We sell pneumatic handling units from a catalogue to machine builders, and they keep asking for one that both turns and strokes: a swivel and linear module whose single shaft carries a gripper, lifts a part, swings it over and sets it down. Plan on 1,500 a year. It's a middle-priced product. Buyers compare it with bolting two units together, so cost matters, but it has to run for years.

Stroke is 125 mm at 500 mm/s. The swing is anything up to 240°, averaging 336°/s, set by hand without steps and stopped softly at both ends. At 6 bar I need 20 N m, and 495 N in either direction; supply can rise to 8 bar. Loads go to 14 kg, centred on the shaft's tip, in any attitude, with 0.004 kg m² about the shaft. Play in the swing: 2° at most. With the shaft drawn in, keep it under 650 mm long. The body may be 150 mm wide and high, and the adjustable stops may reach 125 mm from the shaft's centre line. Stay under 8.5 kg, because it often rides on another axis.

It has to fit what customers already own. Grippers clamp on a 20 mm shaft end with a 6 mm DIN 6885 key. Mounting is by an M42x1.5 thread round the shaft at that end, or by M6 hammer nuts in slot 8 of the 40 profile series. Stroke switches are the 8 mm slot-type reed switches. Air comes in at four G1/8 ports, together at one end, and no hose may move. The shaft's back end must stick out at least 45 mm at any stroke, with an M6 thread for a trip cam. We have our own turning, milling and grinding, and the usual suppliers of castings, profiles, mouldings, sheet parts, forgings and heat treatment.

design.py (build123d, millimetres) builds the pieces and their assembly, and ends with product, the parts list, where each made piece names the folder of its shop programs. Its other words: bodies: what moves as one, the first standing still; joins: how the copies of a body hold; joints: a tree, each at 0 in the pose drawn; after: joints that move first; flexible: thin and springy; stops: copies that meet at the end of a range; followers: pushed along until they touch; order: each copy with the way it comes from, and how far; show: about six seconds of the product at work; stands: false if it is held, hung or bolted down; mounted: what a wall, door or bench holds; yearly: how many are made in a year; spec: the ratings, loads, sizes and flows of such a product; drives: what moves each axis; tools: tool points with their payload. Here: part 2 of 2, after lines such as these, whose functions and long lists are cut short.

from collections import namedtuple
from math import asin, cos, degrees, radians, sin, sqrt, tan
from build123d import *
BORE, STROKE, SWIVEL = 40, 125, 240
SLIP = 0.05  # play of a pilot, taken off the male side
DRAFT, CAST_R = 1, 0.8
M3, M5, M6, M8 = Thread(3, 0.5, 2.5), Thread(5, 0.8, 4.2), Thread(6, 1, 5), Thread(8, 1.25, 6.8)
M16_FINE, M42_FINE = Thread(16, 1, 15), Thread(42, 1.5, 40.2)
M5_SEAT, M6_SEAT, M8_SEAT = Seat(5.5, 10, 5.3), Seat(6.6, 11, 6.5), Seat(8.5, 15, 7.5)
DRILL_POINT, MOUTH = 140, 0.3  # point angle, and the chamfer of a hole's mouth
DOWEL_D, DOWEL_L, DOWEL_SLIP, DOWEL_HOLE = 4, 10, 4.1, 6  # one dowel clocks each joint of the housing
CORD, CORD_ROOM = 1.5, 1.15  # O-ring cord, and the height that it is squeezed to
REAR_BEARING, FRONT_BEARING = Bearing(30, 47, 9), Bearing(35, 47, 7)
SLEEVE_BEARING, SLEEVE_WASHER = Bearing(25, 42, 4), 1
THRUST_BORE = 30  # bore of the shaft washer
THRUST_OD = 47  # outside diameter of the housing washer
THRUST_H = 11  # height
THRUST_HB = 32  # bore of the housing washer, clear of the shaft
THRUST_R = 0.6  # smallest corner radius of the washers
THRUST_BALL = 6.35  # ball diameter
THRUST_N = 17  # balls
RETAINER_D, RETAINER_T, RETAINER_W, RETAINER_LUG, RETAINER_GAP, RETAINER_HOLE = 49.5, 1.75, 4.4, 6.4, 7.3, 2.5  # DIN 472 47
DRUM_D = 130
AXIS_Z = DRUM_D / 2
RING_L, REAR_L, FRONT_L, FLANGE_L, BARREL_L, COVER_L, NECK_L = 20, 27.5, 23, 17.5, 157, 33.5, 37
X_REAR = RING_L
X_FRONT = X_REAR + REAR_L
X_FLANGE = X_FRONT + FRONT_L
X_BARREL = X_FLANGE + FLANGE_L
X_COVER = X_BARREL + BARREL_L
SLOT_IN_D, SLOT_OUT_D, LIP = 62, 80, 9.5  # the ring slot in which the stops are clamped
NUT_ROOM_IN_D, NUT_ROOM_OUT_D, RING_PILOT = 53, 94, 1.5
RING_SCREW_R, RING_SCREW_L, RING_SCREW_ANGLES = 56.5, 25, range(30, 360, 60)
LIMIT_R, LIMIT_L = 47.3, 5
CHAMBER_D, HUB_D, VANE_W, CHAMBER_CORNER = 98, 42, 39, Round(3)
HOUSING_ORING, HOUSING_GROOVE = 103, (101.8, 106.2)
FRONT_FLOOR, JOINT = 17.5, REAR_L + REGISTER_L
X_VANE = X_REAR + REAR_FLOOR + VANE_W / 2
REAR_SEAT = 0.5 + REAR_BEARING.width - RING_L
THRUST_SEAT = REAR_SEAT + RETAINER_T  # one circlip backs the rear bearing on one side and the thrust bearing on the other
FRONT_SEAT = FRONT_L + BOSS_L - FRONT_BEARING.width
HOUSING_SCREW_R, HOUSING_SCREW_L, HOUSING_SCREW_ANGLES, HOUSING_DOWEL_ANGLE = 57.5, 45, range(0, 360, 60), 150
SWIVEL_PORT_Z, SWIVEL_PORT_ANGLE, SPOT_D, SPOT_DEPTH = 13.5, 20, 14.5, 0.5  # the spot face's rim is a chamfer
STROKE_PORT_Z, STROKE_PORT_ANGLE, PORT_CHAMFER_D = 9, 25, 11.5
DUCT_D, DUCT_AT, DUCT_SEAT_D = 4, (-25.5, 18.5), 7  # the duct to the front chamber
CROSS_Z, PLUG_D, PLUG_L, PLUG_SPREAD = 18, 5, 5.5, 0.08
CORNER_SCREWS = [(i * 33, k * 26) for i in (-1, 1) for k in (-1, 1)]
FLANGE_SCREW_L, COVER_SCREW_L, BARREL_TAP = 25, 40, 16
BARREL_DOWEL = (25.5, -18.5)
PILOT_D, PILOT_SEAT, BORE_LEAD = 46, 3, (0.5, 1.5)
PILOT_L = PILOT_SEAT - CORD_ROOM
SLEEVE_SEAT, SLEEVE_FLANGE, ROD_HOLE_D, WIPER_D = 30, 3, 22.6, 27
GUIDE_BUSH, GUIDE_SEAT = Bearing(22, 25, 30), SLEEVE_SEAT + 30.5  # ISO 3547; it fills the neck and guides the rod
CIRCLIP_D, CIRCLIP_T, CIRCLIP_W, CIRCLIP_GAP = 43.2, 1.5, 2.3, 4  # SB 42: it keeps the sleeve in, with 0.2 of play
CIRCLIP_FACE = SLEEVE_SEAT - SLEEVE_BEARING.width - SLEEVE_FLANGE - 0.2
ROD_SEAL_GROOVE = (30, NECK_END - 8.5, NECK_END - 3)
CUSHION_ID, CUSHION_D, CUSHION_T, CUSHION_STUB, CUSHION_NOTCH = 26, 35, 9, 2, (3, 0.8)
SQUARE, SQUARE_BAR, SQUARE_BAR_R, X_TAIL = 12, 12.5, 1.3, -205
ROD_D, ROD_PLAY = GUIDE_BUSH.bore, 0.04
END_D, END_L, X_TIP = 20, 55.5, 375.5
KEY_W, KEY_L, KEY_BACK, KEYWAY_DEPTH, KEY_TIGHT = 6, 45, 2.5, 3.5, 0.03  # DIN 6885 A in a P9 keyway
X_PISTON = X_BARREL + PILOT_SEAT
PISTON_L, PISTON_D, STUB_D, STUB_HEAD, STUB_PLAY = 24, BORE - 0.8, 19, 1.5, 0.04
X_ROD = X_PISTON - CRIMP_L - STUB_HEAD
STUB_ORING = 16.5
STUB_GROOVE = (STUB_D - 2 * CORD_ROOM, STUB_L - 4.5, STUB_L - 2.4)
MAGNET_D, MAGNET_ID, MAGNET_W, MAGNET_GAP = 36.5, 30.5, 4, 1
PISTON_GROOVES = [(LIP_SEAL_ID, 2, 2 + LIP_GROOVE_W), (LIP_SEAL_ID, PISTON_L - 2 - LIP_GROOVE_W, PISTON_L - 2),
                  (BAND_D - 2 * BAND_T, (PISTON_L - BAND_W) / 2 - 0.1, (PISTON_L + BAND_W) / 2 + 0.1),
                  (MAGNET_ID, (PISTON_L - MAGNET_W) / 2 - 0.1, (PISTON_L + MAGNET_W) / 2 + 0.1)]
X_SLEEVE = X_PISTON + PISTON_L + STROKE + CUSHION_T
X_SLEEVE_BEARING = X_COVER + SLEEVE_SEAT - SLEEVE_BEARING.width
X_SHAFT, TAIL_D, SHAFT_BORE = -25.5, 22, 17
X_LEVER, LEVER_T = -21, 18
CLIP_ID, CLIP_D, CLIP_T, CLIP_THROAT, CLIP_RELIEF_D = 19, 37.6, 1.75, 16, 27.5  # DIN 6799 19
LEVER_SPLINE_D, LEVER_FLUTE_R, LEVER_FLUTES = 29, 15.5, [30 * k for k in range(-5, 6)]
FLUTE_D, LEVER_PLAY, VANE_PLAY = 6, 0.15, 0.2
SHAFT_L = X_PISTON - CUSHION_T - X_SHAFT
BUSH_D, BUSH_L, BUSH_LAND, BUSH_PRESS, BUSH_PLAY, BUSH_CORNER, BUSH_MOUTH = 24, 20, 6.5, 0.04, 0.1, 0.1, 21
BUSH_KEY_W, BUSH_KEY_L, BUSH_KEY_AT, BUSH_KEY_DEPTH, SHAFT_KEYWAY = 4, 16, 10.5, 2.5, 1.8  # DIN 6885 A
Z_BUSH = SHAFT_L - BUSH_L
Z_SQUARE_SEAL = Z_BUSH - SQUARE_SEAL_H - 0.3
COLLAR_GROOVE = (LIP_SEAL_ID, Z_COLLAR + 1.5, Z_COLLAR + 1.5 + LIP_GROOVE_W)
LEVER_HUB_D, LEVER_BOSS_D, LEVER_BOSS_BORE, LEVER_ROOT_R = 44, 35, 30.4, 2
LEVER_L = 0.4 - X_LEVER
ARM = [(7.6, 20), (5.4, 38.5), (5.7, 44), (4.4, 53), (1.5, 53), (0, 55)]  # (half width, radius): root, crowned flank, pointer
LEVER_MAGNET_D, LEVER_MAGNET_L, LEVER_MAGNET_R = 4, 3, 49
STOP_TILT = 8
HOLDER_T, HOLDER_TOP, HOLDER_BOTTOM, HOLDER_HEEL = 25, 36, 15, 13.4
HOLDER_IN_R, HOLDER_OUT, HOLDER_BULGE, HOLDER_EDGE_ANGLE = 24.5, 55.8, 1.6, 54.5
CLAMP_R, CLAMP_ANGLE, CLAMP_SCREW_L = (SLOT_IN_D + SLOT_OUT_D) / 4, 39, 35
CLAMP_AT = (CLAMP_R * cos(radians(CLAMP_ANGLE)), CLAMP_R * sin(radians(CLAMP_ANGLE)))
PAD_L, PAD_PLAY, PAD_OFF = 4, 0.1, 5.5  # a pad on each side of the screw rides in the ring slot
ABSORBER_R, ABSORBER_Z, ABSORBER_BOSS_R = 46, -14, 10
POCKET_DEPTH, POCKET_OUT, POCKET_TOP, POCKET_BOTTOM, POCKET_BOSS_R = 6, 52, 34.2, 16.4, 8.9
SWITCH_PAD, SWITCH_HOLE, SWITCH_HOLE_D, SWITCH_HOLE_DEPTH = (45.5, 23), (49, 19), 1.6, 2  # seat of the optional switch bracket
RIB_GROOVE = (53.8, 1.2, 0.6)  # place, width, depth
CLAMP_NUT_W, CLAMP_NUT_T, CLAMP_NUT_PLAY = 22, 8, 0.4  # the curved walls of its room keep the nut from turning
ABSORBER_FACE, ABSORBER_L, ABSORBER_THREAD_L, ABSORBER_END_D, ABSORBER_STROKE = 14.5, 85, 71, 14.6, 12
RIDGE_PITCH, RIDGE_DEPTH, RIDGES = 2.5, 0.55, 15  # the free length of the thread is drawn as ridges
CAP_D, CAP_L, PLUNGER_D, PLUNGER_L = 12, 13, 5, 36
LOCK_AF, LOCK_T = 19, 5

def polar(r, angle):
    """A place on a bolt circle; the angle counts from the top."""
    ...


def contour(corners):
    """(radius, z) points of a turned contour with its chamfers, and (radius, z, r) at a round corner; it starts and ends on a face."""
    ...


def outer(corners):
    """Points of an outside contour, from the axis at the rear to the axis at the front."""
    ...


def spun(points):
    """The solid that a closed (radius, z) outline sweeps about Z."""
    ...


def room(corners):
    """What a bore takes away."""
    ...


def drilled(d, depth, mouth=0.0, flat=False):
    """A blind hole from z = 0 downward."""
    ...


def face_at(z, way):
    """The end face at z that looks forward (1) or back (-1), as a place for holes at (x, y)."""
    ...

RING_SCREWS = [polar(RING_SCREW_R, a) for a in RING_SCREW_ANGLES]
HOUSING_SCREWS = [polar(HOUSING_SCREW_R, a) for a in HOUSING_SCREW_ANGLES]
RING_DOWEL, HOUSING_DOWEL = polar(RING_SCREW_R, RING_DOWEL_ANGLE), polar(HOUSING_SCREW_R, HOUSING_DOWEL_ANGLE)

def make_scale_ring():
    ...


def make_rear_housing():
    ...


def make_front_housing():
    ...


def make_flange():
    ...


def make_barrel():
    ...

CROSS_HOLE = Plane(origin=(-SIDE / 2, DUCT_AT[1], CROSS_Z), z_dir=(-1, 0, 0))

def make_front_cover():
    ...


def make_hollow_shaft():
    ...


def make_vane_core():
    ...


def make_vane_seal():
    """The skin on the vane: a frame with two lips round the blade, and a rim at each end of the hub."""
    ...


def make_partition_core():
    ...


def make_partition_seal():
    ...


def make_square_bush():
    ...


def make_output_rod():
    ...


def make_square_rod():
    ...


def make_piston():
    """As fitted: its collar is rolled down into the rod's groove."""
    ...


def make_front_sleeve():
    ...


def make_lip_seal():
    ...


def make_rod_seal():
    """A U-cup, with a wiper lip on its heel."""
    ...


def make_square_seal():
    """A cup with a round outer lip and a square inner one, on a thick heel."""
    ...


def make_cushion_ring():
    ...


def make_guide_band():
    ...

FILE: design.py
# ---------------------------------------------------------------- stops
def lever_outline():
    right = [(w, -r) for w, r in ARM]
    with BuildSketch() as outline:
        with BuildLine():
            Polyline((0, 0), *right[:2])
            ThreePointArc(*right[1:4])
            Polyline(*right[3:])
            mirror(about=Plane.YZ)
        make_face()
        Circle(LEVER_HUB_D / 2)
        fillet([v for v in outline.vertices() if -LEVER_HUB_D / 2 < v.Y < -LEVER_BOSS_D / 2], LEVER_ROOT_R)
        fillet([v for v in outline.vertices() if abs(abs(v.X) - ARM[-2][0]) < 0.01], CAST_R)
    return outline.sketch


def lever_body(stock=0.0):
    """The lever without its holes; stock stands on both end faces."""
    with BuildPart() as body:
        with BuildSketch(Plane.XY.offset(-stock)):
            add(lever_outline())
        extrude(amount=LEVER_T + stock, dir=(0, 0, 1))
        Cylinder(LEVER_BOSS_D / 2, LEVER_L + stock, align=(Align.CENTER, Align.CENTER, Align.MIN))  # bears on the bearing's inner ring
        fillet(body.edges().filter_by_position(Axis.Z, LEVER_T, LEVER_T).filter_by(lambda e: e.is_closed), CAST_R)
    return body.part


def lever_spline():
    """The hole that goes on the fluted shaft."""
    with BuildSketch() as hole:
        Circle((LEVER_SPLINE_D + LEVER_PLAY) / 2)
        with Locations(*[polar(LEVER_FLUTE_R, a) for a in LEVER_FLUTES]):
            Circle((FLUTE_D - LEVER_PLAY) / 2, mode=Mode.SUBTRACT)
    return hole.sketch


def make_stop_lever():
    with BuildPart() as lever:
        add(lever_body())
        extrude(lever_spline(), amount=LEVER_L, mode=Mode.SUBTRACT)
        with Locations(*face_at(LEVER_L, 1)((0, 0))):
            add(drilled(LEVER_BOSS_BORE, LEVER_L - LEVER_T, MOUTH, flat=True), mode=Mode.SUBTRACT)
        with Locations(*face_at(0, -1)((0, -LEVER_MAGNET_R))):
            add(drilled(LEVER_MAGNET_D + 0.1, LEVER_MAGNET_L, flat=True), mode=Mode.SUBTRACT)
    return lever.part


def holder_outline():
    edge = Vector(*polar(1, 90 - HOLDER_EDGE_ANGLE))
    out = HOLDER_OUT + 2 * HOLDER_BULGE
    with BuildSketch() as outline:
        Polygon(edge * HOLDER_HEEL / edge.Y, (CLAMP_AT[0], HOLDER_HEEL), (ABSORBER_R - ABSORBER_BOSS_R, HOLDER_BOTTOM),
                (out, HOLDER_BOTTOM), (out, HOLDER_TOP), edge * HOLDER_TOP / edge.Y, align=None)
        Circle(HOLDER_IN_R, mode=Mode.SUBTRACT)
    return outline.sketch


def holder_casting(stock=0.0):
    """The left holder without its holes; stock stands on the base and on the pads' flanks."""
    under = Plane.XZ.offset(-HOLDER_TOP)
    with BuildPart() as pocket:
        with BuildSketch(Plane.XY.offset(-HOLDER_T)):
            x, y = CLAMP_AT
            Polygon((x + 3, POCKET_BOTTOM), (SWITCH_PAD[0], POCKET_BOTTOM), SWITCH_PAD, (POCKET_OUT, SWITCH_PAD[1]), (POCKET_OUT, POCKET_TOP),
                    (x + 3.5, POCKET_TOP), (x + 3.5, POCKET_TOP - 1.2), (x + POCKET_BOSS_R - 0.8, y + 3), align=None)
            with Locations(CLAMP_AT):
                Circle(POCKET_BOSS_R, mode=Mode.SUBTRACT)
        extrude(amount=POCKET_DEPTH)
        fillet(pocket.edges().filter_by(Axis.Z).filter_by_position(Axis.X, POCKET_OUT, POCKET_OUT), CAST_R)
        with BuildSketch(under):
            with Locations((ABSORBER_R, ABSORBER_Z)):
                Circle(ABSORBER_BOSS_R)
        extrude(amount=HOLDER_TOP, mode=Mode.SUBTRACT)
    with BuildPart() as holder:
        with BuildSketch(under):  # seen along the absorber: the outer side is crowned
            with BuildLine():
                ThreePointArc((HOLDER_OUT, -HOLDER_T), (HOLDER_OUT + HOLDER_BULGE, (stock - HOLDER_T) / 2), (HOLDER_OUT, stock))
                Polyline((HOLDER_OUT, stock), (0, stock), (0, -HOLDER_T), (HOLDER_OUT, -HOLDER_T))
            make_face()
        extrude(amount=HOLDER_TOP, dir=(0, -1, 0))
        with BuildSketch():  # the pads that ride in the ring slot
            Circle(SLOT_OUT_D / 2 - PAD_PLAY + stock)
            Circle(SLOT_IN_D / 2 + PAD_PLAY - stock, mode=Mode.SUBTRACT)
            Rectangle(DRUM_D, 2 * PAD_OFF, rotation=CLAMP_ANGLE, mode=Mode.SUBTRACT)
        extrude(amount=PAD_L)
        extrude(holder_outline(), amount=HOLDER_T + 1, both=True, mode=Mode.INTERSECT)
        add(pocket.part, mode=Mode.SUBTRACT)
        with Locations((RIB_GROOVE[0], HOLDER_TOP / 2, -HOLDER_T)):
            Box(RIB_GROOVE[1], 2 * HOLDER_TOP, 2 * RIB_GROOVE[2], mode=Mode.SUBTRACT)
    return holder.part


def make_left_holder():
    rear = face_at(-HOLDER_T, -1)
    with BuildPart() as holder:
        add(holder_casting())
        with Locations(*rear(CLAMP_AT)):
            CounterBoreHole(M8_SEAT.hole / 2, M8_SEAT.d / 2, M8_SEAT.depth)
        with Locations(*rear(SWITCH_HOLE)):
            add(drilled(SWITCH_HOLE_D, SWITCH_HOLE_DEPTH), mode=Mode.SUBTRACT)
        with Locations(Plane(origin=(ABSORBER_R, HOLDER_TOP, ABSORBER_Z), z_dir=(0, 1, 0))):
            add(drilled(M16_FINE.d, HOLDER_TOP, MOUTH), mode=Mode.SUBTRACT)
    return holder.part


def make_right_holder():
    with BuildPart() as holder:
        add(make_left_holder())
        mirror(about=Plane.YZ, mode=Mode.REPLACE)
    return holder.part


def make_clamp_nut():
    """About its thread; the module's axis lies at x = -CLAMP_R."""
    with BuildPart() as nut:
        with BuildSketch():
            with Locations((-CLAMP_R, 0)):
                Circle(NUT_ROOM_OUT_D / 2 - CLAMP_NUT_PLAY)
                Circle(NUT_ROOM_IN_D / 2 + CLAMP_NUT_PLAY, mode=Mode.SUBTRACT)
            Rectangle(CLAMP_R, CLAMP_NUT_W, mode=Mode.INTERSECT)
            Circle(M8.d / 2, mode=Mode.SUBTRACT)
        extrude(amount=CLAMP_NUT_T)
    return nut.part


# ---------------------------------------------------------------- bought parts
def cap_screw(d, length):
    """ISO 4762."""
    head, key = {3: (5.5, 2.5), 5: (8.5, 4), 6: (10, 5), 8: (13, 6)}[d]
    with BuildPart() as screw:
        add(spun(outer([(d, -length, min(0.6, 0.12 * d)), (d, 0), (head, 0), (head, d, head / 20)])))
        with BuildSketch(Plane.XY.offset(d)):
            RegularPolygon(key / 2, 6, major_radius=False)
        extrude(amount=-0.55 * d, mode=Mode.SUBTRACT)
    return screw.part


def dowel(d, length):
    return spun(outer([(d, 0, d / 10), (d, length, d / 10)]))


def o_ring(bore):
    with BuildPart() as ring:
        Torus((bore + CORD) / 2, CORD / 2)
    return ring.part


def inner_ring(size):
    land = size.bore + 0.28 * (size.d - size.bore)
    return spun(contour([(size.bore, 0, 0.3), (land, 0), (land, size.width), (size.bore, size.width, 0.3)]))


def outer_ring(size):
    """With the shields that cover the balls."""
    land, lip, w = size.bore + 0.28 * (size.d - size.bore) + 0.1, size.d - 0.28 * (size.d - size.bore), size.width
    return spun(contour([(land, 0.4), (lip, 0.4), (lip, 0), (size.d, 0, 0.5), (size.d, w, 0.5), (lip, w), (lip, w - 0.4), (land, w - 0.4)]))


def thrust_helper(bore, outside):
    with BuildPart() as washer:
        Cylinder(outside / 2, (THRUST_H - 0.55 * THRUST_BALL) / 2, align=(Align.CENTER, Align.CENTER, Align.MIN))
        Cylinder(bore / 2, THRUST_H, mode=Mode.SUBTRACT)
        fillet(washer.edges().filter_by(GeomType.CIRCLE).group_by(Axis.Z)[0], THRUST_R)
        with Locations((0, 0, THRUST_H / 2 + 0.02 * THRUST_BALL - 0.02)):
            Torus((THRUST_BORE + THRUST_OD) / 4, 0.52 * THRUST_BALL, mode=Mode.SUBTRACT)  # the groove that the balls run in
    return washer.part


def make_thrust_housing_washer():
    return thrust_helper(THRUST_HB, THRUST_OD)


def make_thrust_balls():
    with BuildPart() as balls:
        Cylinder((THRUST_BORE + THRUST_OD) / 4 + 0.58 * THRUST_BALL, 0.35 * THRUST_BALL)  # the cage
        Cylinder((THRUST_BORE + THRUST_OD) / 4 - 0.58 * THRUST_BALL, THRUST_H, mode=Mode.SUBTRACT)
        with PolarLocations((THRUST_BORE + THRUST_OD) / 4, THRUST_N):
            Sphere(THRUST_BALL / 2)
    return Pos(0, 0, THRUST_H / 2) * balls.part


def make_thrust_shaft_washer():
    return Location((0, 0, THRUST_H), (180, 0, 0)) * thrust_helper(THRUST_BORE, THRUST_OD - 0.2)


def make_needle_housing_washer():
    """The standing washer of the needle bearing, from z = 0; the cage is drawn as a ring on it."""
    size = SLEEVE_BEARING
    bore, cage, top = size.bore + 0.2, size.d - 0.4, size.width - SLEEVE_WASHER
    return spun(contour([(bore, 0, 0.3), (size.d - SLIP, 0, 0.3), (size.d - SLIP, SLEEVE_WASHER), (cage, SLEEVE_WASHER), (cage, top), (bore, top)]))


def make_needle_shaft_washer():
    size = SLEEVE_BEARING
    low, d = size.width - SLEEVE_WASHER, size.d - 0.4
    return spun(contour([(size.bore, low), (d, low), (d, size.width, 0.3), (size.bore, size.width, 0.3)]))


def make_guide_bush():
    size = GUIDE_BUSH
    return spun(contour([(size.bore, 0, 0.3), (size.d, 0, (0.4, 1)), (size.d, size.width, (1, 0.4)), (size.bore, size.width, 0.3)]))


def make_retainer():
    """It thins toward its lugs."""
    r = RETAINER_D / 2
    with BuildPart() as ring:
        with BuildSketch():
            Circle(r)
            with Locations((0, -0.2 * RETAINER_W)):
                Circle(r - 0.8 * RETAINER_W, mode=Mode.SUBTRACT)
            with Locations((0, -r)):
                RectangleRounded(RETAINER_GAP + 4 * RETAINER_HOLE, 2 * RETAINER_LUG, 1)
                Rectangle(RETAINER_GAP, r, mode=Mode.SUBTRACT)
            Circle(r, mode=Mode.INTERSECT)
            with Locations(*[(side * (RETAINER_GAP / 2 + RETAINER_HOLE), RETAINER_LUG - RETAINER_HOLE - r) for side in (-1, 1)]):
                Circle(RETAINER_HOLE / 2, mode=Mode.SUBTRACT)
        extrude(amount=RETAINER_T)
    return ring.part


def make_circlip():
    with BuildPart() as clip:
        with BuildSketch():
            Circle(CIRCLIP_D / 2)
            Circle(CIRCLIP_D / 2 - CIRCLIP_W, mode=Mode.SUBTRACT)
            Rectangle(CIRCLIP_GAP, CIRCLIP_D, align=(Align.CENTER, Align.MIN), mode=Mode.SUBTRACT)
        extrude(amount=CIRCLIP_T)
    return clip.part


def make_lever_clip():
    r, throat = CLIP_ID / 2, CLIP_THROAT / 2
    with BuildSketch() as relief:
        Polygon((0, 0), polar(CLIP_D, 110), polar(CLIP_D, 162), align=None)
        Circle(CLIP_RELIEF_D / 2, mode=Mode.INTERSECT)
        mirror(about=Plane.YZ)
    with BuildPart() as clip:
        with BuildSketch() as flat:
            Circle(CLIP_D / 2)
            Circle(r, mode=Mode.SUBTRACT)
            neck = sqrt(r * r - throat * throat)
            Polygon((throat, neck), (throat + 6, CLIP_D / 2), (-throat - 6, CLIP_D / 2), (-throat, neck), align=None, mode=Mode.SUBTRACT)
            add(relief.sketch, mode=Mode.SUBTRACT)
            fillet(flat.vertices().group_by(Axis.Y)[-1], 2)
        extrude(amount=CLIP_T)
    return clip.part


def parallel_key(length, width):
    with BuildPart() as key:
        with BuildSketch():
            SlotOverall(length, width)
        extrude(amount=width)
        chamfer(key.edges().filter_by(Plane.XY), width / 20)
    return key.part


def make_plug():
    """A sleeve that its ball spreads in the hole."""
    r = (PLUG_D + PLUG_SPREAD) / 2
    with BuildPart() as plug:
        add(spun([(0, -PLUG_L), (r - 0.3, -PLUG_L), (r, 0.8 - PLUG_L), (r, -0.3), (r - 0.6, -0.3), (r - 0.6, -2.2), (0, -2.2)]))
        with Locations((0, 0, -2.1)):
            Sphere(PLUG_D / 2 - 0.75)
    return plug.part


def make_ring_magnet():
    """Split, so that it opens over the piston."""
    with BuildPart() as magnet:
        with BuildSketch():
            Circle(MAGNET_D / 2)
            Circle(MAGNET_ID / 2, mode=Mode.SUBTRACT)
            Rectangle(MAGNET_GAP, MAGNET_D, align=(Align.CENTER, Align.MAX), mode=Mode.SUBTRACT)
        extrude(amount=MAGNET_W / 2, both=True)
    return magnet.part


def make_absorber():
    r, end, top = M16_FINE.d / 2, ABSORBER_END_D / 2, ABSORBER_L
    last = ABSORBER_THREAD_L - 0.7
    wave = [(r - RIDGE_DEPTH * (k % 2), last - (RIDGES - k / 2) * RIDGE_PITCH) for k in range(2 * RIDGES + 1)]
    with BuildPart() as body:
        with BuildSketch(Plane.XZ):
            with BuildLine():
                Polyline((0, top), (0, 0), (r - 0.4, 0), (r, 0.4), wave[0])
                for a, b in zip(wave, wave[1:]):
                    for start, way in ((a, 1), (b, -1)):
                        TangentArc(start, (r - RIDGE_DEPTH / 2, (a[1] + b[1]) / 2), tangent=(0, way))
                Polyline(wave[-1], (end, ABSORBER_THREAD_L), (end, top - 0.5), (end - 0.5, top), (end - 0.8, top), (end - 1, top - 0.1), (end - 1.2, top), (0, top))
            make_face()
        revolve(axis=Axis.Z)
        with Locations(*face_at(0, -1)((0, 0))):
            add(drilled(CAP_D + 0.2, CAP_L + 0.2, flat=True), mode=Mode.SUBTRACT)
            add(drilled(PLUNGER_D + 0.05, PLUNGER_L, flat=True), mode=Mode.SUBTRACT)
        with BuildSketch(Plane.XY.offset(top)):
            RegularPolygon(2.5, 6, major_radius=False, rotation=15)
        extrude(amount=-4, mode=Mode.SUBTRACT)
    return body.part


def make_plunger():
    return spun(outer([(CAP_D, 0, 0.8), (CAP_D, CAP_L), (PLUNGER_D, CAP_L), (PLUNGER_D, PLUNGER_L)]))


def make_lock_nut():
    corner = LOCK_AF / cos(radians(30))
    with BuildPart() as nut:
        with BuildSketch():
            RegularPolygon(LOCK_AF / 2, 6, major_radius=False, rotation=30)
        extrude(amount=LOCK_T)
        add(spun(outer([(corner + 0.2, 0, (1.5, 0.8)), (corner + 0.2, LOCK_T, (0.8, 1.5))])), mode=Mode.INTERSECT)
        add(room([(M16_FINE.d, 0, 0.4), (M16_FINE.d, LOCK_T, 0.4)]), mode=Mode.SUBTRACT)
    return nut.part


# ---------------------------------------------------------------- assembly
def at(x, spot=(0, 0), back=False):
    """A place at station x: a piece's Z points to the front, or to the rear if back."""
    return Pos(x, 0, AXIS_Z) * Plane.YZ.location * Pos(*spot) * Rot(0, 180 if back else 0, 0)


def stop(side):
    """The frame of the left (1) or right (-1) stop."""
    return at(0) * Rot(0, 0, side * STOP_TILT)


def on_absorber(side, height):
    return stop(side) * Pos(side * ABSORBER_R, height, ABSORBER_Z) * Rot(-90, 0, 0)


def on_clamp(side, x):
    return stop(side) * Pos(side * CLAMP_AT[0], CLAMP_AT[1], x) * Rot(0, 0, 90 - side * (90 - CLAMP_ANGLE))


SIDES = (1, -1)
X_REAR_BEARING, X_FRONT_BEARING = X_REAR + REAR_SEAT - REAR_BEARING.width, X_FRONT + FRONT_SEAT

if __name__ == "__main__":
    lip_seal, cushion, absorber, plunger, lock_nut, clamp_nut = make_lip_seal(), make_cushion_ring(), make_absorber(), make_plunger(), make_lock_nut(), make_clamp_nut()
    ring_screw, housing_screw, clamp_screw = cap_screw(5, RING_SCREW_L), cap_screw(6, HOUSING_SCREW_L), cap_screw(8, CLAMP_SCREW_L)
    flange_screw, cover_screw, housing_dowel = cap_screw(6, FLANGE_SCREW_L), cap_screw(6, COVER_SCREW_L), dowel(DOWEL_D, DOWEL_L)
    barrel_oring, duct_oring = o_ring(PILOT_D - 2 * CORD), o_ring(DUCT_D)
    dowels = [(X_REAR, RING_DOWEL), (X_REAR + JOINT, HOUSING_DOWEL), (X_FLANGE, HOUSING_DOWEL), (X_BARREL, BARREL_DOWEL), (X_COVER, BARREL_DOWEL)]
    assembly = Compound(children=[
        at(X_BARREL) * make_barrel(),  # Barrel-1
        at(X_COVER) * make_front_cover(),  # Front cover-1
        at(X_FLANGE) * make_flange(),  # Flange-1
        at(X_FRONT) * make_front_housing(),  # Front housing-1
        at(X_REAR) * make_rear_housing(),  # Rear housing-1
        at(0) * make_scale_ring(),  # Scale ring-1
        at(X_VANE) * make_partition_core(),  # Partition core-1
        at(X_VANE) * make_partition_seal(),  # Partition seal-1
        *[at(M5_SEAT.depth, spot, True) * ring_screw for spot in RING_SCREWS],  # Ring screw
        *[at(X_BARREL - M6_SEAT.depth, spot) * housing_screw for spot in HOUSING_SCREWS],  # Housing screw
        *[at(X_FLANGE + M6_SEAT.depth, spot, True) * flange_screw for spot in CORNER_SCREWS],  # Flange screw
        *[at(X_COVER + COVER_L - M6_SEAT.depth, spot) * cover_screw for spot in CORNER_SCREWS],  # Cover screw
        at(0, (0, LIMIT_R), True) * cap_screw(3, LIMIT_L),  # Limit screw-1
        *[at(x - DOWEL_L / 2, spot) * housing_dowel for x, spot in dowels],  # Dowel
        at(X_REAR + JOINT - CORD_ROOM / 2) * o_ring(HOUSING_ORING),  # Housing O-ring-1
        *[at(x) * barrel_oring for x in (X_BARREL + PILOT_L + CORD_ROOM / 2, X_COVER - PILOT_L - CORD_ROOM / 2)],  # Barrel O-ring
        *[at(x, DUCT_AT) * duct_oring for x in (X_BARREL - CORD_ROOM / 2, X_COVER + CORD_ROOM / 2)],  # Duct O-ring
        at(X_COVER) * CROSS_HOLE.location * make_plug(),  # Duct plug-1
        at(X_COVER + ROD_SEAL_GROOVE[2], back=True) * make_rod_seal(),  # Rod seal-1
        at(X_COVER + GUIDE_SEAT - GUIDE_BUSH.width) * make_guide_bush(),  # Guide bush-1
        at(X_COVER + CIRCLIP_FACE - CIRCLIP_T) * make_circlip(),  # Circlip-1
        at(X_COVER + SLEEVE_SEAT, back=True) * make_needle_housing_washer(),  # Sleeve bearing housing washer-1
        at(X_COVER + SLEEVE_SEAT, back=True) * make_needle_shaft_washer(),  # Sleeve bearing shaft washer-1
        at(X_REAR + REAR_SEAT) * make_retainer(),  # Bearing circlip-1
        at(X_REAR + THRUST_SEAT) * make_thrust_housing_washer(),  # Thrust bearing housing washer-1
        at(X_REAR + THRUST_SEAT) * make_thrust_balls(),  # Thrust bearing balls-1
        at(X_REAR + THRUST_SEAT) * make_thrust_shaft_washer(),  # Thrust bearing shaft washer-1
        at(X_FRONT_BEARING) * outer_ring(FRONT_BEARING),  # Front bearing outer ring-1
        at(X_FRONT_BEARING) * inner_ring(FRONT_BEARING),  # Front bearing inner ring-1
        at(X_REAR_BEARING) * outer_ring(REAR_BEARING),  # Rear bearing outer ring-1
        at(X_REAR_BEARING) * inner_ring(REAR_BEARING),  # Rear bearing inner ring-1
        at(X_SLEEVE) * make_front_sleeve(),  # Front sleeve-1
        at(X_SHAFT) * make_hollow_shaft(),  # Hollow shaft-1
        at(X_VANE) * make_vane_core(),  # Vane core-1
        at(X_VANE) * make_vane_seal(),  # Vane seal-1
        at(X_SHAFT + Z_BUSH) * make_square_bush(),  # Square bush-1
        Pos(X_SHAFT + Z_BUSH + BUSH_KEY_AT, 0, AXIS_Z + BUSH_D / 2 - BUSH_KEY_DEPTH) * parallel_key(BUSH_KEY_L, BUSH_KEY_W),  # Bush key-1
        at(X_SHAFT + Z_SQUARE_SEAL) * make_square_seal(),  # Square seal-1
        at(X_SHAFT + COLLAR_GROOVE[1]) * lip_seal,  # Lip seal-1
        at(X_PISTON + PISTON_GROOVES[0][2], back=True) * lip_seal,  # Lip seal-2
        at(X_PISTON + PISTON_GROOVES[1][1]) * lip_seal,  # Lip seal-3
        at(X_SHAFT + SHAFT_L) * cushion,  # Cushion ring-1
        at(X_SLEEVE, back=True) * cushion,  # Cushion ring-2
        at(X_LEVER) * make_stop_lever(),  # Stop lever-1
        at(X_LEVER, (0, -LEVER_MAGNET_R)) * spun(outer([(LEVER_MAGNET_D, 0, 0.2), (LEVER_MAGNET_D, LEVER_MAGNET_L, 0.2)])),  # Lever magnet-1
        at(X_LEVER - CLIP_T) * make_lever_clip(),  # Lever clip-1
        at(X_ROD) * make_output_rod(),  # Output rod-1
        at(X_TAIL) * make_square_rod(),  # Square rod-1
        at(X_ROD + sum(STUB_GROOVE[1:]) / 2) * o_ring(STUB_ORING),  # Piston O-ring-1
        at(X_PISTON) * make_piston(),  # Piston-1
        at(X_PISTON + PISTON_L / 2) * make_ring_magnet(),  # Ring magnet-1
        at(X_PISTON + PISTON_L / 2) * make_guide_band(),  # Guide band-1
        Pos(X_TIP - KEY_BACK - KEY_L / 2, 0, AXIS_Z + END_D / 2 - KEYWAY_DEPTH) * parallel_key(KEY_L, KEY_W),  # Key-1
        stop(1) * make_left_holder(),  # Left holder-1
        stop(-1) * make_right_holder(),  # Right holder-1
        *[on_clamp(s, LIP) * clamp_nut for s in SIDES],  # Clamp nut
        *[on_clamp(s, M8_SEAT.depth - HOLDER_T) * Rot(0, 180, 0) * clamp_screw for s in SIDES],  # Clamp screw
        *[on_absorber(s, ABSORBER_FACE) * absorber for s in SIDES],  # Shock absorber
        *[on_absorber(s, ABSORBER_FACE - ABSORBER_STROKE) * plunger for s in SIDES],  # Absorber plunger
        *[on_absorber(s, HOLDER_TOP + k * LOCK_T) * lock_nut for s in SIDES for k in (0, 1)],  # Lock nut
    ])


# ---------------------------------------------------------------- product
def copies(name, count):
    return [f"{name}-{k + 1}" for k in range(count)]


def made(folder, material, finish, **more):
    return {"folder": folder, "material": material, "finish": finish, **more}


def thread(size, start, end, male=False):
    return {"male": male, "d": size.d, "pitch": size.pitch, "from": list(start), "to": list(end)}


def soft(folder, shore_a):
    return made(folder, "TPU", PU, hardness=f"{shore_a} Shore A", lubricant="lithium soap grease NLGI 2, put on before fitting")


def bearing(name, kind, size, grams, parts=("outer ring", "inner ring")):
    sold = f"{kind}, {size.bore} x {size.d} x {size.width}"
    return {f"{name} {part}": {"bought": sold, "material": "bearing steel", "finish": "ground steel", "grams": g} for part, g in zip(parts, grams)}

def stop_joints(side, name, k):
    """A stop is set by hand round the ring slot, then finely: both nuts back, absorber in. The lever pushes the plunger in."""
    place = on_absorber(side, ABSORBER_FACE)
    at_face, up, fine = list(place.position), place.z_axis.direction, 360 * FINE_TURNS
    holder, inner_nut, outer_nut = f"{name.title()} holder-1", f"Lock nut-{2 * k - 1}", f"Lock nut-{2 * k}"

    def screwed(what, on, way, holds_by, *first):
        joint = {"name": f"{name} {what}", "type": "screw", "on": f"{name} {on}", "moves": f"{name} {what}", "at": at_face, "axis": list(up * way),
                 "pitch": M16_FINE.pitch, "range": [0, fine], "holds_by": holds_by}
        return {**joint, "after": {f"{name} {nut}": fine for nut in first}} if first else joint

    return [{"name": f"{name} stop", "type": "hinge", "on": "housing", "moves": f"{name} stop", "at": ON_AXIS, "axis": [side, 0, 0],
             "range": STOP_RANGE, "holds_by": [holder, "Scale ring-1"]},
            screwed("absorber", "stop", -1, [inner_nut, holder], "outer nut", "inner nut"),
            screwed("outer nut", "absorber", 1, [outer_nut, inner_nut]),
            screwed("inner nut", "absorber", 1, [inner_nut, holder], "outer nut"),
            {"name": f"{name} plunger", "type": "slide", "on": f"{name} absorber", "moves": f"{name} plunger", "at": at_face,
             "axis": list(up), "range": [0, ABSORBER_STROKE]}]


def stop_steps(side, name, k):
    up = list(on_absorber(side, 0).z_axis.direction)
    return [{"group": f"{name} stop", "steps": [
                {"put": [f"{name.title()} holder-1"]},
                {"put": [f"Shock absorber-{k}", f"Absorber plunger-{k}"], "from": up, "travel": 40},
                {"put": [f"Lock nut-{2 * k - 1}"], "from": up, "travel": 70},
                {"put": [f"Lock nut-{2 * k}"], "from": up, "travel": 65}]},
            put(f"@{name} stop", REAR, 40), put(f"Clamp screw-{k}", REAR, 50)]


def air(x, angle, chamber):
    """The passage from the port at x to a point in its chamber."""
    port = [x, *polar(DRUM_D / 2 - 3, angle)]
    return {"of": "air", "bar": 8, "bore": 2.5, **{end: [p[0], p[1], p[2] + AXIS_Z] for end, p in (("in", port), ("out", chamber))}}


def put(what, way=None, travel=None):
    step = {"put": [what] if isinstance(what, str) else what}
    return {**step, "from": way, "travel": travel} if way else step


ON_AXIS, FRONT, REAR, UP, NEAR = [0, 0, AXIS_Z], [1, 0, 0], [-1, 0, 0], [0, 0, 1], [0, -1, 0]
# As drawn the stops allow 218 degrees; both moved up by FULL_SETTING, all 240; both at the foot of their range, none.
STOP_RANGE, FULL_SETTING = [-108.9, 26.6], 11.1
FINE_TURNS = 2.4  # of an absorber: 3 degrees less swing
ANODISED, PU, WASHERS = "anodised aluminium", "#2f6fb0 plastic", ("housing washer", "shaft washer")
THRUST = f"thrust ball bearing 51106, {THRUST_BORE} x {THRUST_OD} x {THRUST_H}"
ABSORBER = "hydraulic shock absorber M16x1, 12 mm stroke, self-adjusting, with return spring and fixed stop"

# Supply: air at 2.5 to 8 bar from two 5/2 valves of the host machine, whose dump valve is the emergency stop.
#   swivel: the two ports of the rear housing open into the chamber, one on each side of the partition
#   stroke out: far port of the flange > slanted hole > rear chamber
#   stroke in: near port of the flange > duct in the barrel > plugged cross hole in the cover > front chamber
# The module has no cable or board: the reed switches that its two magnets work are accessories.
# Lever and rods run in the open, inside the host machine's guard; an upright load needs the host's piloted check valves.
product = {
    "name": "Pneumatic swivel/linear module DSL-40-125-270-CC",
    "yearly": 1500,
    "pieces": {
        "Barrel": made("barrel", "aluminium 6063-T6", ANODISED),
        "Front cover": made("front_cover", "aluminium 6063-T6", ANODISED),
        "Flange": made("flange", "aluminium 6061-T6", ANODISED),
        "Front housing": made("front_housing", "aluminium 6061-T6", ANODISED),
        "Rear housing": made("rear_housing", "aluminium 6061-T6", ANODISED),
        "Scale ring": made("scale_ring", "aluminium 6061-T6", ANODISED),
        "Partition core": made("partition_core", "PA6-GF30", "black plastic"),
        "Partition seal": soft("partition_seal", 80),
        "Vane core": made("vane_core", "PA6-GF30", "black plastic"),
        "Vane seal": soft("vane_seal", 80),
        "Hollow shaft": made("hollow_shaft", "stainless steel 420", "stainless steel"),
        "Square bush": made("square_bush", "phosphor bronze", "bronze"),
        "Square seal": soft("square_seal", 90),
        "Lip seal": soft("lip_seal", 80),
        "Rod seal": soft("rod_seal", 90),
        "Cushion ring": soft("cushion_ring", 95),
        "Guide band": made("guide_band", "acetal (POM)", "white plastic", flexible=True),
        "Front sleeve": made("front_sleeve", "phosphor bronze", "bronze"),
        "Output rod": made("output_rod", "stainless steel 420", "ground stainless steel"),
        "Square rod": made("square_rod", "stainless steel 420", "ground stainless steel"),
        "Piston": made("piston", "aluminium 6061-T4", "aluminium", set=True),
        "Stop lever": made("stop_lever", "alloy steel 42CrMo4", "zinc steel"),
        **{f"{name.title()} holder": made(f"{name}_holder", "cast steel", "zinc steel",
                                          threads=[thread(M16_FINE, *[(side * ABSORBER_R, y, ABSORBER_Z) for y in (HOLDER_TOP, HOLDER_BOTTOM)])])
           for side, name in zip(SIDES, ("left", "right"))},
        "Clamp nut": made("clamp_nut", "alloy steel 42CrMo4", "zinc steel"),
        "Ring screw": {"bought": f"ISO4762 M5x{RING_SCREW_L}", "finish": "zinc steel"},
        "Housing screw": {"bought": f"ISO4762 M6x{HOUSING_SCREW_L}", "finish": "zinc steel"},
        "Flange screw": {"bought": f"ISO4762 M6x{FLANGE_SCREW_L}", "finish": "zinc steel"},
        "Cover screw": {"bought": f"ISO4762 M6x{COVER_SCREW_L}", "finish": "zinc steel"},
        "Clamp screw": {"bought": f"ISO4762 M8x{CLAMP_SCREW_L}", "finish": "zinc steel"},
        "Limit screw": {"bought": f"ISO4762 M3x{LIMIT_L}", "finish": "zinc steel"},
        "Dowel": {"bought": f"ISO2338 {DOWEL_D}x{DOWEL_L}"},
        "Housing O-ring": {"bought": f"ORING {HOUSING_ORING}x{CORD}", "material": "rubber NBR"},
        "Barrel O-ring": {"bought": f"ORING {PILOT_D - 2 * CORD:g}x{CORD}", "material": "rubber NBR"},
        "Duct O-ring": {"bought": f"ORING {DUCT_D}x{CORD}", "material": "rubber NBR"},
        "Piston O-ring": {"bought": f"ORING {STUB_ORING}x{CORD}", "material": "rubber NBR"},
        "Duct plug": {"bought": "ball expander sealing plug 5 x 5.5", "material": "steel", "finish": "zinc steel", "grams": 0.7},
        "Circlip": {"bought": "bore circlip without lugs SB 42, 1.5 x 2.3, groove 43.2 x 1.6", "material": "spring steel", "finish": "blackened spring steel", "grams": 3.4, "flexible": True},
        "Lever clip": {"bought": "E-clip DIN6799 19", "material": "spring steel", "finish": "zinc steel", "grams": 7},
        "Bearing circlip": {"bought": "bore circlip DIN 472 47 x 1.75, groove 49.5 x 1.85", "material": "spring steel", "finish": "blackened spring steel", "grams": 6.5},
        **bearing("Rear bearing", "deep groove ball bearing 61906-2Z/C3", REAR_BEARING, (31, 18)),
        **bearing("Front bearing", "deep groove ball bearing 61807-2Z/C3", FRONT_BEARING, (18, 11)),
        # both thrust bearings are greased for life
        "Thrust bearing housing washer": {"bought": THRUST, "material": "bearing steel 100Cr6", "finish": "ground steel", "grams": 25.5},
        "Thrust bearing balls": {"bought": THRUST, "material": "bearing steel 100Cr6 balls in a pressed steel cage", "finish": "bright steel", "grams": 17.2},
        "Thrust bearing shaft washer": {"bought": THRUST, "material": "bearing steel 100Cr6", "finish": "ground steel", "grams": 26.2},
        **bearing("Sleeve bearing", "needle thrust bearing AXK 2542 with two washers AS 2542", SLEEVE_BEARING, (14, 7), WASHERS),
        "Guide bush": {"bought": "wrapped composite bush 22 x 25 x 30", "material": "mild steel strip with sintered bronze and PTFE lining", "finish": "tin-plated steel", "grams": 25},
        "Bush key": {"bought": f"parallel key DIN6885 A 4 x 4 x {BUSH_KEY_L}, steel C45", "material": "steel C45", "finish": "ground steel", "grams": 1.9},
        "Lever magnet": {"bought": f"MAGNET {LEVER_MAGNET_D}x{LEVER_MAGNET_L}"},
        "Ring magnet": {"bought": "rubber-bonded ferrite ring magnet 36.5 x 30.5 x 4, split", "material": "rubber NBR", "finish": "dark brown rubber", "grams": 4.6},
        "Key": {"bought": f"parallel key DIN6885 A 6 x 6 x {KEY_L}, stainless", "material": "stainless steel", "finish": "ground stainless steel", "grams": 12.3},
        "Shock absorber": {"bought": ABSORBER, "material": "stainless steel", "finish": "stainless steel", "grams": 78,
                           "threads": [thread(M16_FINE, (0, 0, 0), (0, 0, ABSORBER_THREAD_L), male=True)]},
        "Absorber plunger": {"bought": ABSORBER, "material": "steel", "finish": "black plastic", "grams": 8},
        "Lock nut": {"bought": "thin hexagon nut M16x1, hexagon 19, 5 thick", "material": "steel", "finish": "zinc steel", "grams": 4.2,
                     "threads": [thread(M16_FINE, (0, 0, 0), (0, 0, LOCK_T))]},
    },
    "bodies": {
        "housing": ["Barrel-1"],
        "rotor": ["Hollow shaft-1", "Vane core-1", "Vane seal-1", "Square bush-1", "Bush key-1", "Square seal-1", "Lip seal-1", "Cushion ring-1",
                  "Front bearing inner ring-1", "Rear bearing inner ring-1", "Thrust bearing shaft washer-1", "Stop lever-1", "Lever magnet-1", "Lever clip-1"],
        "rod": ["Output rod-1", "Square rod-1", "Piston-1", "Piston O-ring-1", "Ring magnet-1", "Guide band-1", "Lip seal-2", "Lip seal-3", "Key-1"],
        "sleeve": ["Front sleeve-1", "Sleeve bearing shaft washer-1", "Cushion ring-2"],
        "cage": ["Thrust bearing balls-1"],
        "left stop": ["Left holder-1", "Clamp nut-1", "Clamp screw-1"],
        "right stop": ["Right holder-1", "Clamp nut-2", "Clamp screw-2"],
        "left absorber": ["Shock absorber-1"],
        "right absorber": ["Shock absorber-2"],
        "left inner nut": ["Lock nut-1"],
        "left outer nut": ["Lock nut-2"],
        "right inner nut": ["Lock nut-3"],
        "right outer nut": ["Lock nut-4"],
        "left plunger": ["Absorber plunger-1"],
        "right plunger": ["Absorber plunger-2"],
    },
    "joins": [
        ["Vane seal-1", "Vane core-1", "overmould"], ["Partition seal-1", "Partition core-1", "overmould"],
        ["Square bush-1", "Hollow shaft-1", "press"], ["Bush key-1", "Square bush-1", "press"],
        ["Cushion ring-1", "Square bush-1", "snap"], ["Cushion ring-2", "Front sleeve-1", "snap"],
        ["Front bearing inner ring-1", "Hollow shaft-1", "press"], ["Rear bearing inner ring-1", "Hollow shaft-1", "press"],
        ["Thrust bearing shaft washer-1", "Hollow shaft-1", "press"], ["Bearing circlip-1", "Rear housing-1", "snap"], ["Guide bush-1", "Front cover-1", "press"],
        ["Square rod-1", "Output rod-1", "press"], ["Piston-1", "Output rod-1", "crimp"], ["Key-1", "Output rod-1", "press"],
        ["Lever clip-1", "Hollow shaft-1", "snap"], ["Lever magnet-1", "Stop lever-1", "glue"], ["Duct plug-1", "Front cover-1", "press"],
        ["Dowel-1", "Rear housing-1", "press"], ["Dowel-2", "Rear housing-1", "press"], ["Dowel-3", "Front housing-1", "press"],
        ["Dowel-4", "Barrel-1", "press"], ["Dowel-5", "Barrel-1", "press"],
    ],
    "joints": [
        {"name": "swivel", "type": "hinge", "on": "housing", "moves": "rotor", "at": [X_VANE, 0, AXIS_Z], "axis": FRONT, "range": [-SWIVEL / 2, SWIVEL / 2],
         "after": {"left stop": FULL_SETTING, "right stop": FULL_SETTING}},
        {"name": "stroke", "type": "slide", "on": "rotor", "moves": "rod", "at": [X_PISTON, 0, AXIS_Z], "axis": FRONT, "range": [0, STROKE]},
        {"name": "sleeve", "type": "hinge", "on": "housing", "moves": "sleeve", "at": [X_SLEEVE_BEARING, 0, AXIS_Z], "axis": FRONT},
        {"name": "cage", "type": "hinge", "on": "housing", "moves": "cage", "at": [X_REAR + THRUST_SEAT + THRUST_H / 2, 0, AXIS_Z], "axis": FRONT},
        *stop_joints(1, "left", 1), *stop_joints(-1, "right", 2),
    ],
    "stops": [
        {"joint": "stroke", "at": 0, "between": ["Piston-1", "Cushion ring-1"]},
        {"joint": "stroke", "at": STROKE, "between": ["Piston-1", "Cushion ring-2"]},
        {"joint": "left stop", "at": STOP_RANGE[1], "between": ["Left holder-1", "Limit screw-1"]},
        {"joint": "right stop", "at": STOP_RANGE[1], "between": ["Right holder-1", "Limit screw-1"]},
    ],
    "followers": [
        {"joint": "left plunger", "between": ["Absorber plunger-1", "Stop lever-1"], "toward": -1},
        {"joint": "right plunger", "between": ["Absorber plunger-2", "Stop lever-1"], "toward": -1},
    ],
    "drives": [  # rated at 6 bar, peak at 8 bar, both after the seals' drag; the stroke by its weaker, inward side
        {"joint": "swivel", "by": ["Rear housing-1", "Vane core-1"], "rated": 20, "peak": 26.7, "speed": 336, "brake": False},
        {"joint": "stroke", "by": ["Barrel-1", "Piston-1"], "with": "swivel", "rated": 495, "peak": 660, "speed": 500, "brake": False},
    ],
    # 14 kg on the axis; the swivel takes 0.004 kg m^2
    "tools": [{"on": "Output rod-1", "at": [X_TIP, 0, AXIS_Z], "payload_kg": 14}],
    "order": [
        {"group": "bush", "steps": [put("Square bush-1"), put("Bush key-1", UP, 10), put("Square seal-1", REAR, 15)]},
        {"group": "shaft", "steps": [put("Hollow shaft-1"), put("@bush", FRONT, 40), put("Lip seal-1", FRONT, 20), put("Cushion ring-1", FRONT, 10)]},
        {"group": "vane", "steps": [put("Vane core-1"), put("Vane seal-1", NEAR, 50)]},
        {"group": "partition", "steps": [put("Partition core-1"), put("Partition seal-1", NEAR, 30)]},
        # the partition's lips are laid on the hub from above, and both go into the chamber together
        {"group": "vane set", "steps": [put("@vane"), put("@partition", UP, 20)]},
        {"group": "rear half", "steps": [put("Rear housing-1"), put("Dowel-1", REAR, 30), put("Dowel-2", FRONT, 15), put("Housing O-ring-1", FRONT, 10)]},
        {"group": "swivel drive", "steps": [
            put("Front housing-1"), put("Dowel-3", FRONT, 15), put(["Front bearing outer ring-1", "Front bearing inner ring-1"], FRONT, 15),
            put("@shaft", FRONT, 110), put("@vane set", REAR, 100), put("@rear half", REAR, 85),
            put([f"Thrust bearing {part}-1" for part in (*WASHERS, "balls")], REAR, 55), put("Bearing circlip-1", REAR, 45),
            put(["Rear bearing outer ring-1", "Rear bearing inner ring-1"], REAR, 40)]},
        {"group": "rod", "steps": [
            put("Output rod-1"), put("Square rod-1", REAR, 30), put("Piston O-ring-1", REAR, 330), put("Piston-1", REAR, 330),
            put("Ring magnet-1", REAR, 320), put("Guide band-1", REAR, 320), put("Lip seal-2", REAR, 320), put("Lip seal-3", FRONT, 280)]},
        {"group": "cover", "steps": [
            put("Front cover-1"), put("Duct plug-1", NEAR, 10), put("Rod seal-1", FRONT, 15),
            put("Guide bush-1", REAR, 70), put([f"Sleeve bearing {washer}-1" for washer in WASHERS], REAR, 40),
            put("Front sleeve-1", REAR, 40), put("Circlip-1", REAR, 35), put("Cushion ring-2", REAR, 10), put("Duct O-ring-2", REAR, 10)]},
        {"group": "flange", "steps": [put("Flange-1"), put("Duct O-ring-1", FRONT, 10)]},
        put("Barrel-1"), put(["Dowel-4", "Barrel O-ring-1"], REAR, 15), put(["Dowel-5", "Barrel O-ring-2"], FRONT, 15),
        put("@flange", REAR, 20), put(copies("Flange screw", 4), REAR, 40),
        put("@swivel drive", REAR, 40), put(copies("Housing screw", 6), FRONT, 55),
        put("@rod", FRONT, 460), put("@cover", FRONT, 140), put(copies("Cover screw", 4), FRONT, 55),
        put("Clamp nut-1", [0, *polar(1, 90 - CLAMP_ANGLE - STOP_TILT)], 45), put("Clamp nut-2", [0, *polar(1, CLAMP_ANGLE + STOP_TILT - 90)], 45),
        put("Scale ring-1", REAR, 230), put([*copies("Ring screw", 6), "Limit screw-1"], REAR, 40),
        put("Stop lever-1", REAR, 215), put("Lever magnet-1", REAR, 10), put("Lever clip-1", [0, 0, -1], 70),
        *stop_steps(1, "left", 1), *stop_steps(-1, "right", 2),
        put("Key-1", UP, 15),
    ],
    "show": [
        {"move": {"swivel": -108.8}, "seconds": 0.8}, {"move": {"stroke": STROKE}, "seconds": 0.7}, {"move": {"stroke": 0}, "seconds": 0.7},
        {"move": {"swivel": 108.8}, "seconds": 1.4}, {"move": {"stroke": STROKE}, "seconds": 0.7}, {"move": {"stroke": 0}, "seconds": 0.7},
        {"move": {"swivel": 0}, "seconds": 0.8},
    ],
    "stands": False,
    "mounted": ["Barrel-1"],
    "spec": {
        "grams": 7330,
        "mates": [["Rear housing-1", "G1/8"], ["Flange-1", "G1/8"], ["Front cover-1", "M42x1.5"]],
        "loads": [*[{"in": copy, "bar": 8} for copy in ("Barrel-1", "Rear housing-1", "Front housing-1")], {"joint": "swivel", "newton_metres": 26.7}],
        "flows": [
            *[air(X_REAR + SWIVEL_PORT_Z, side * SWIVEL_PORT_ANGLE, [X_VANE, *polar((CHAMBER_D + HUB_D) / 4, side * 60)]) for side in SIDES],
            air(X_FLANGE + STROKE_PORT_Z, STROKE_PORT_ANGLE, [X_BARREL - 2, *polar((BORE + CUSHION_D) / 4, 180)]),
            air(X_FLANGE + STROKE_PORT_Z, -STROKE_PORT_ANGLE, [X_COVER - STROKE / 2, *polar((BORE + ROD_D) / 4, 180)]),
        ],
    },
}
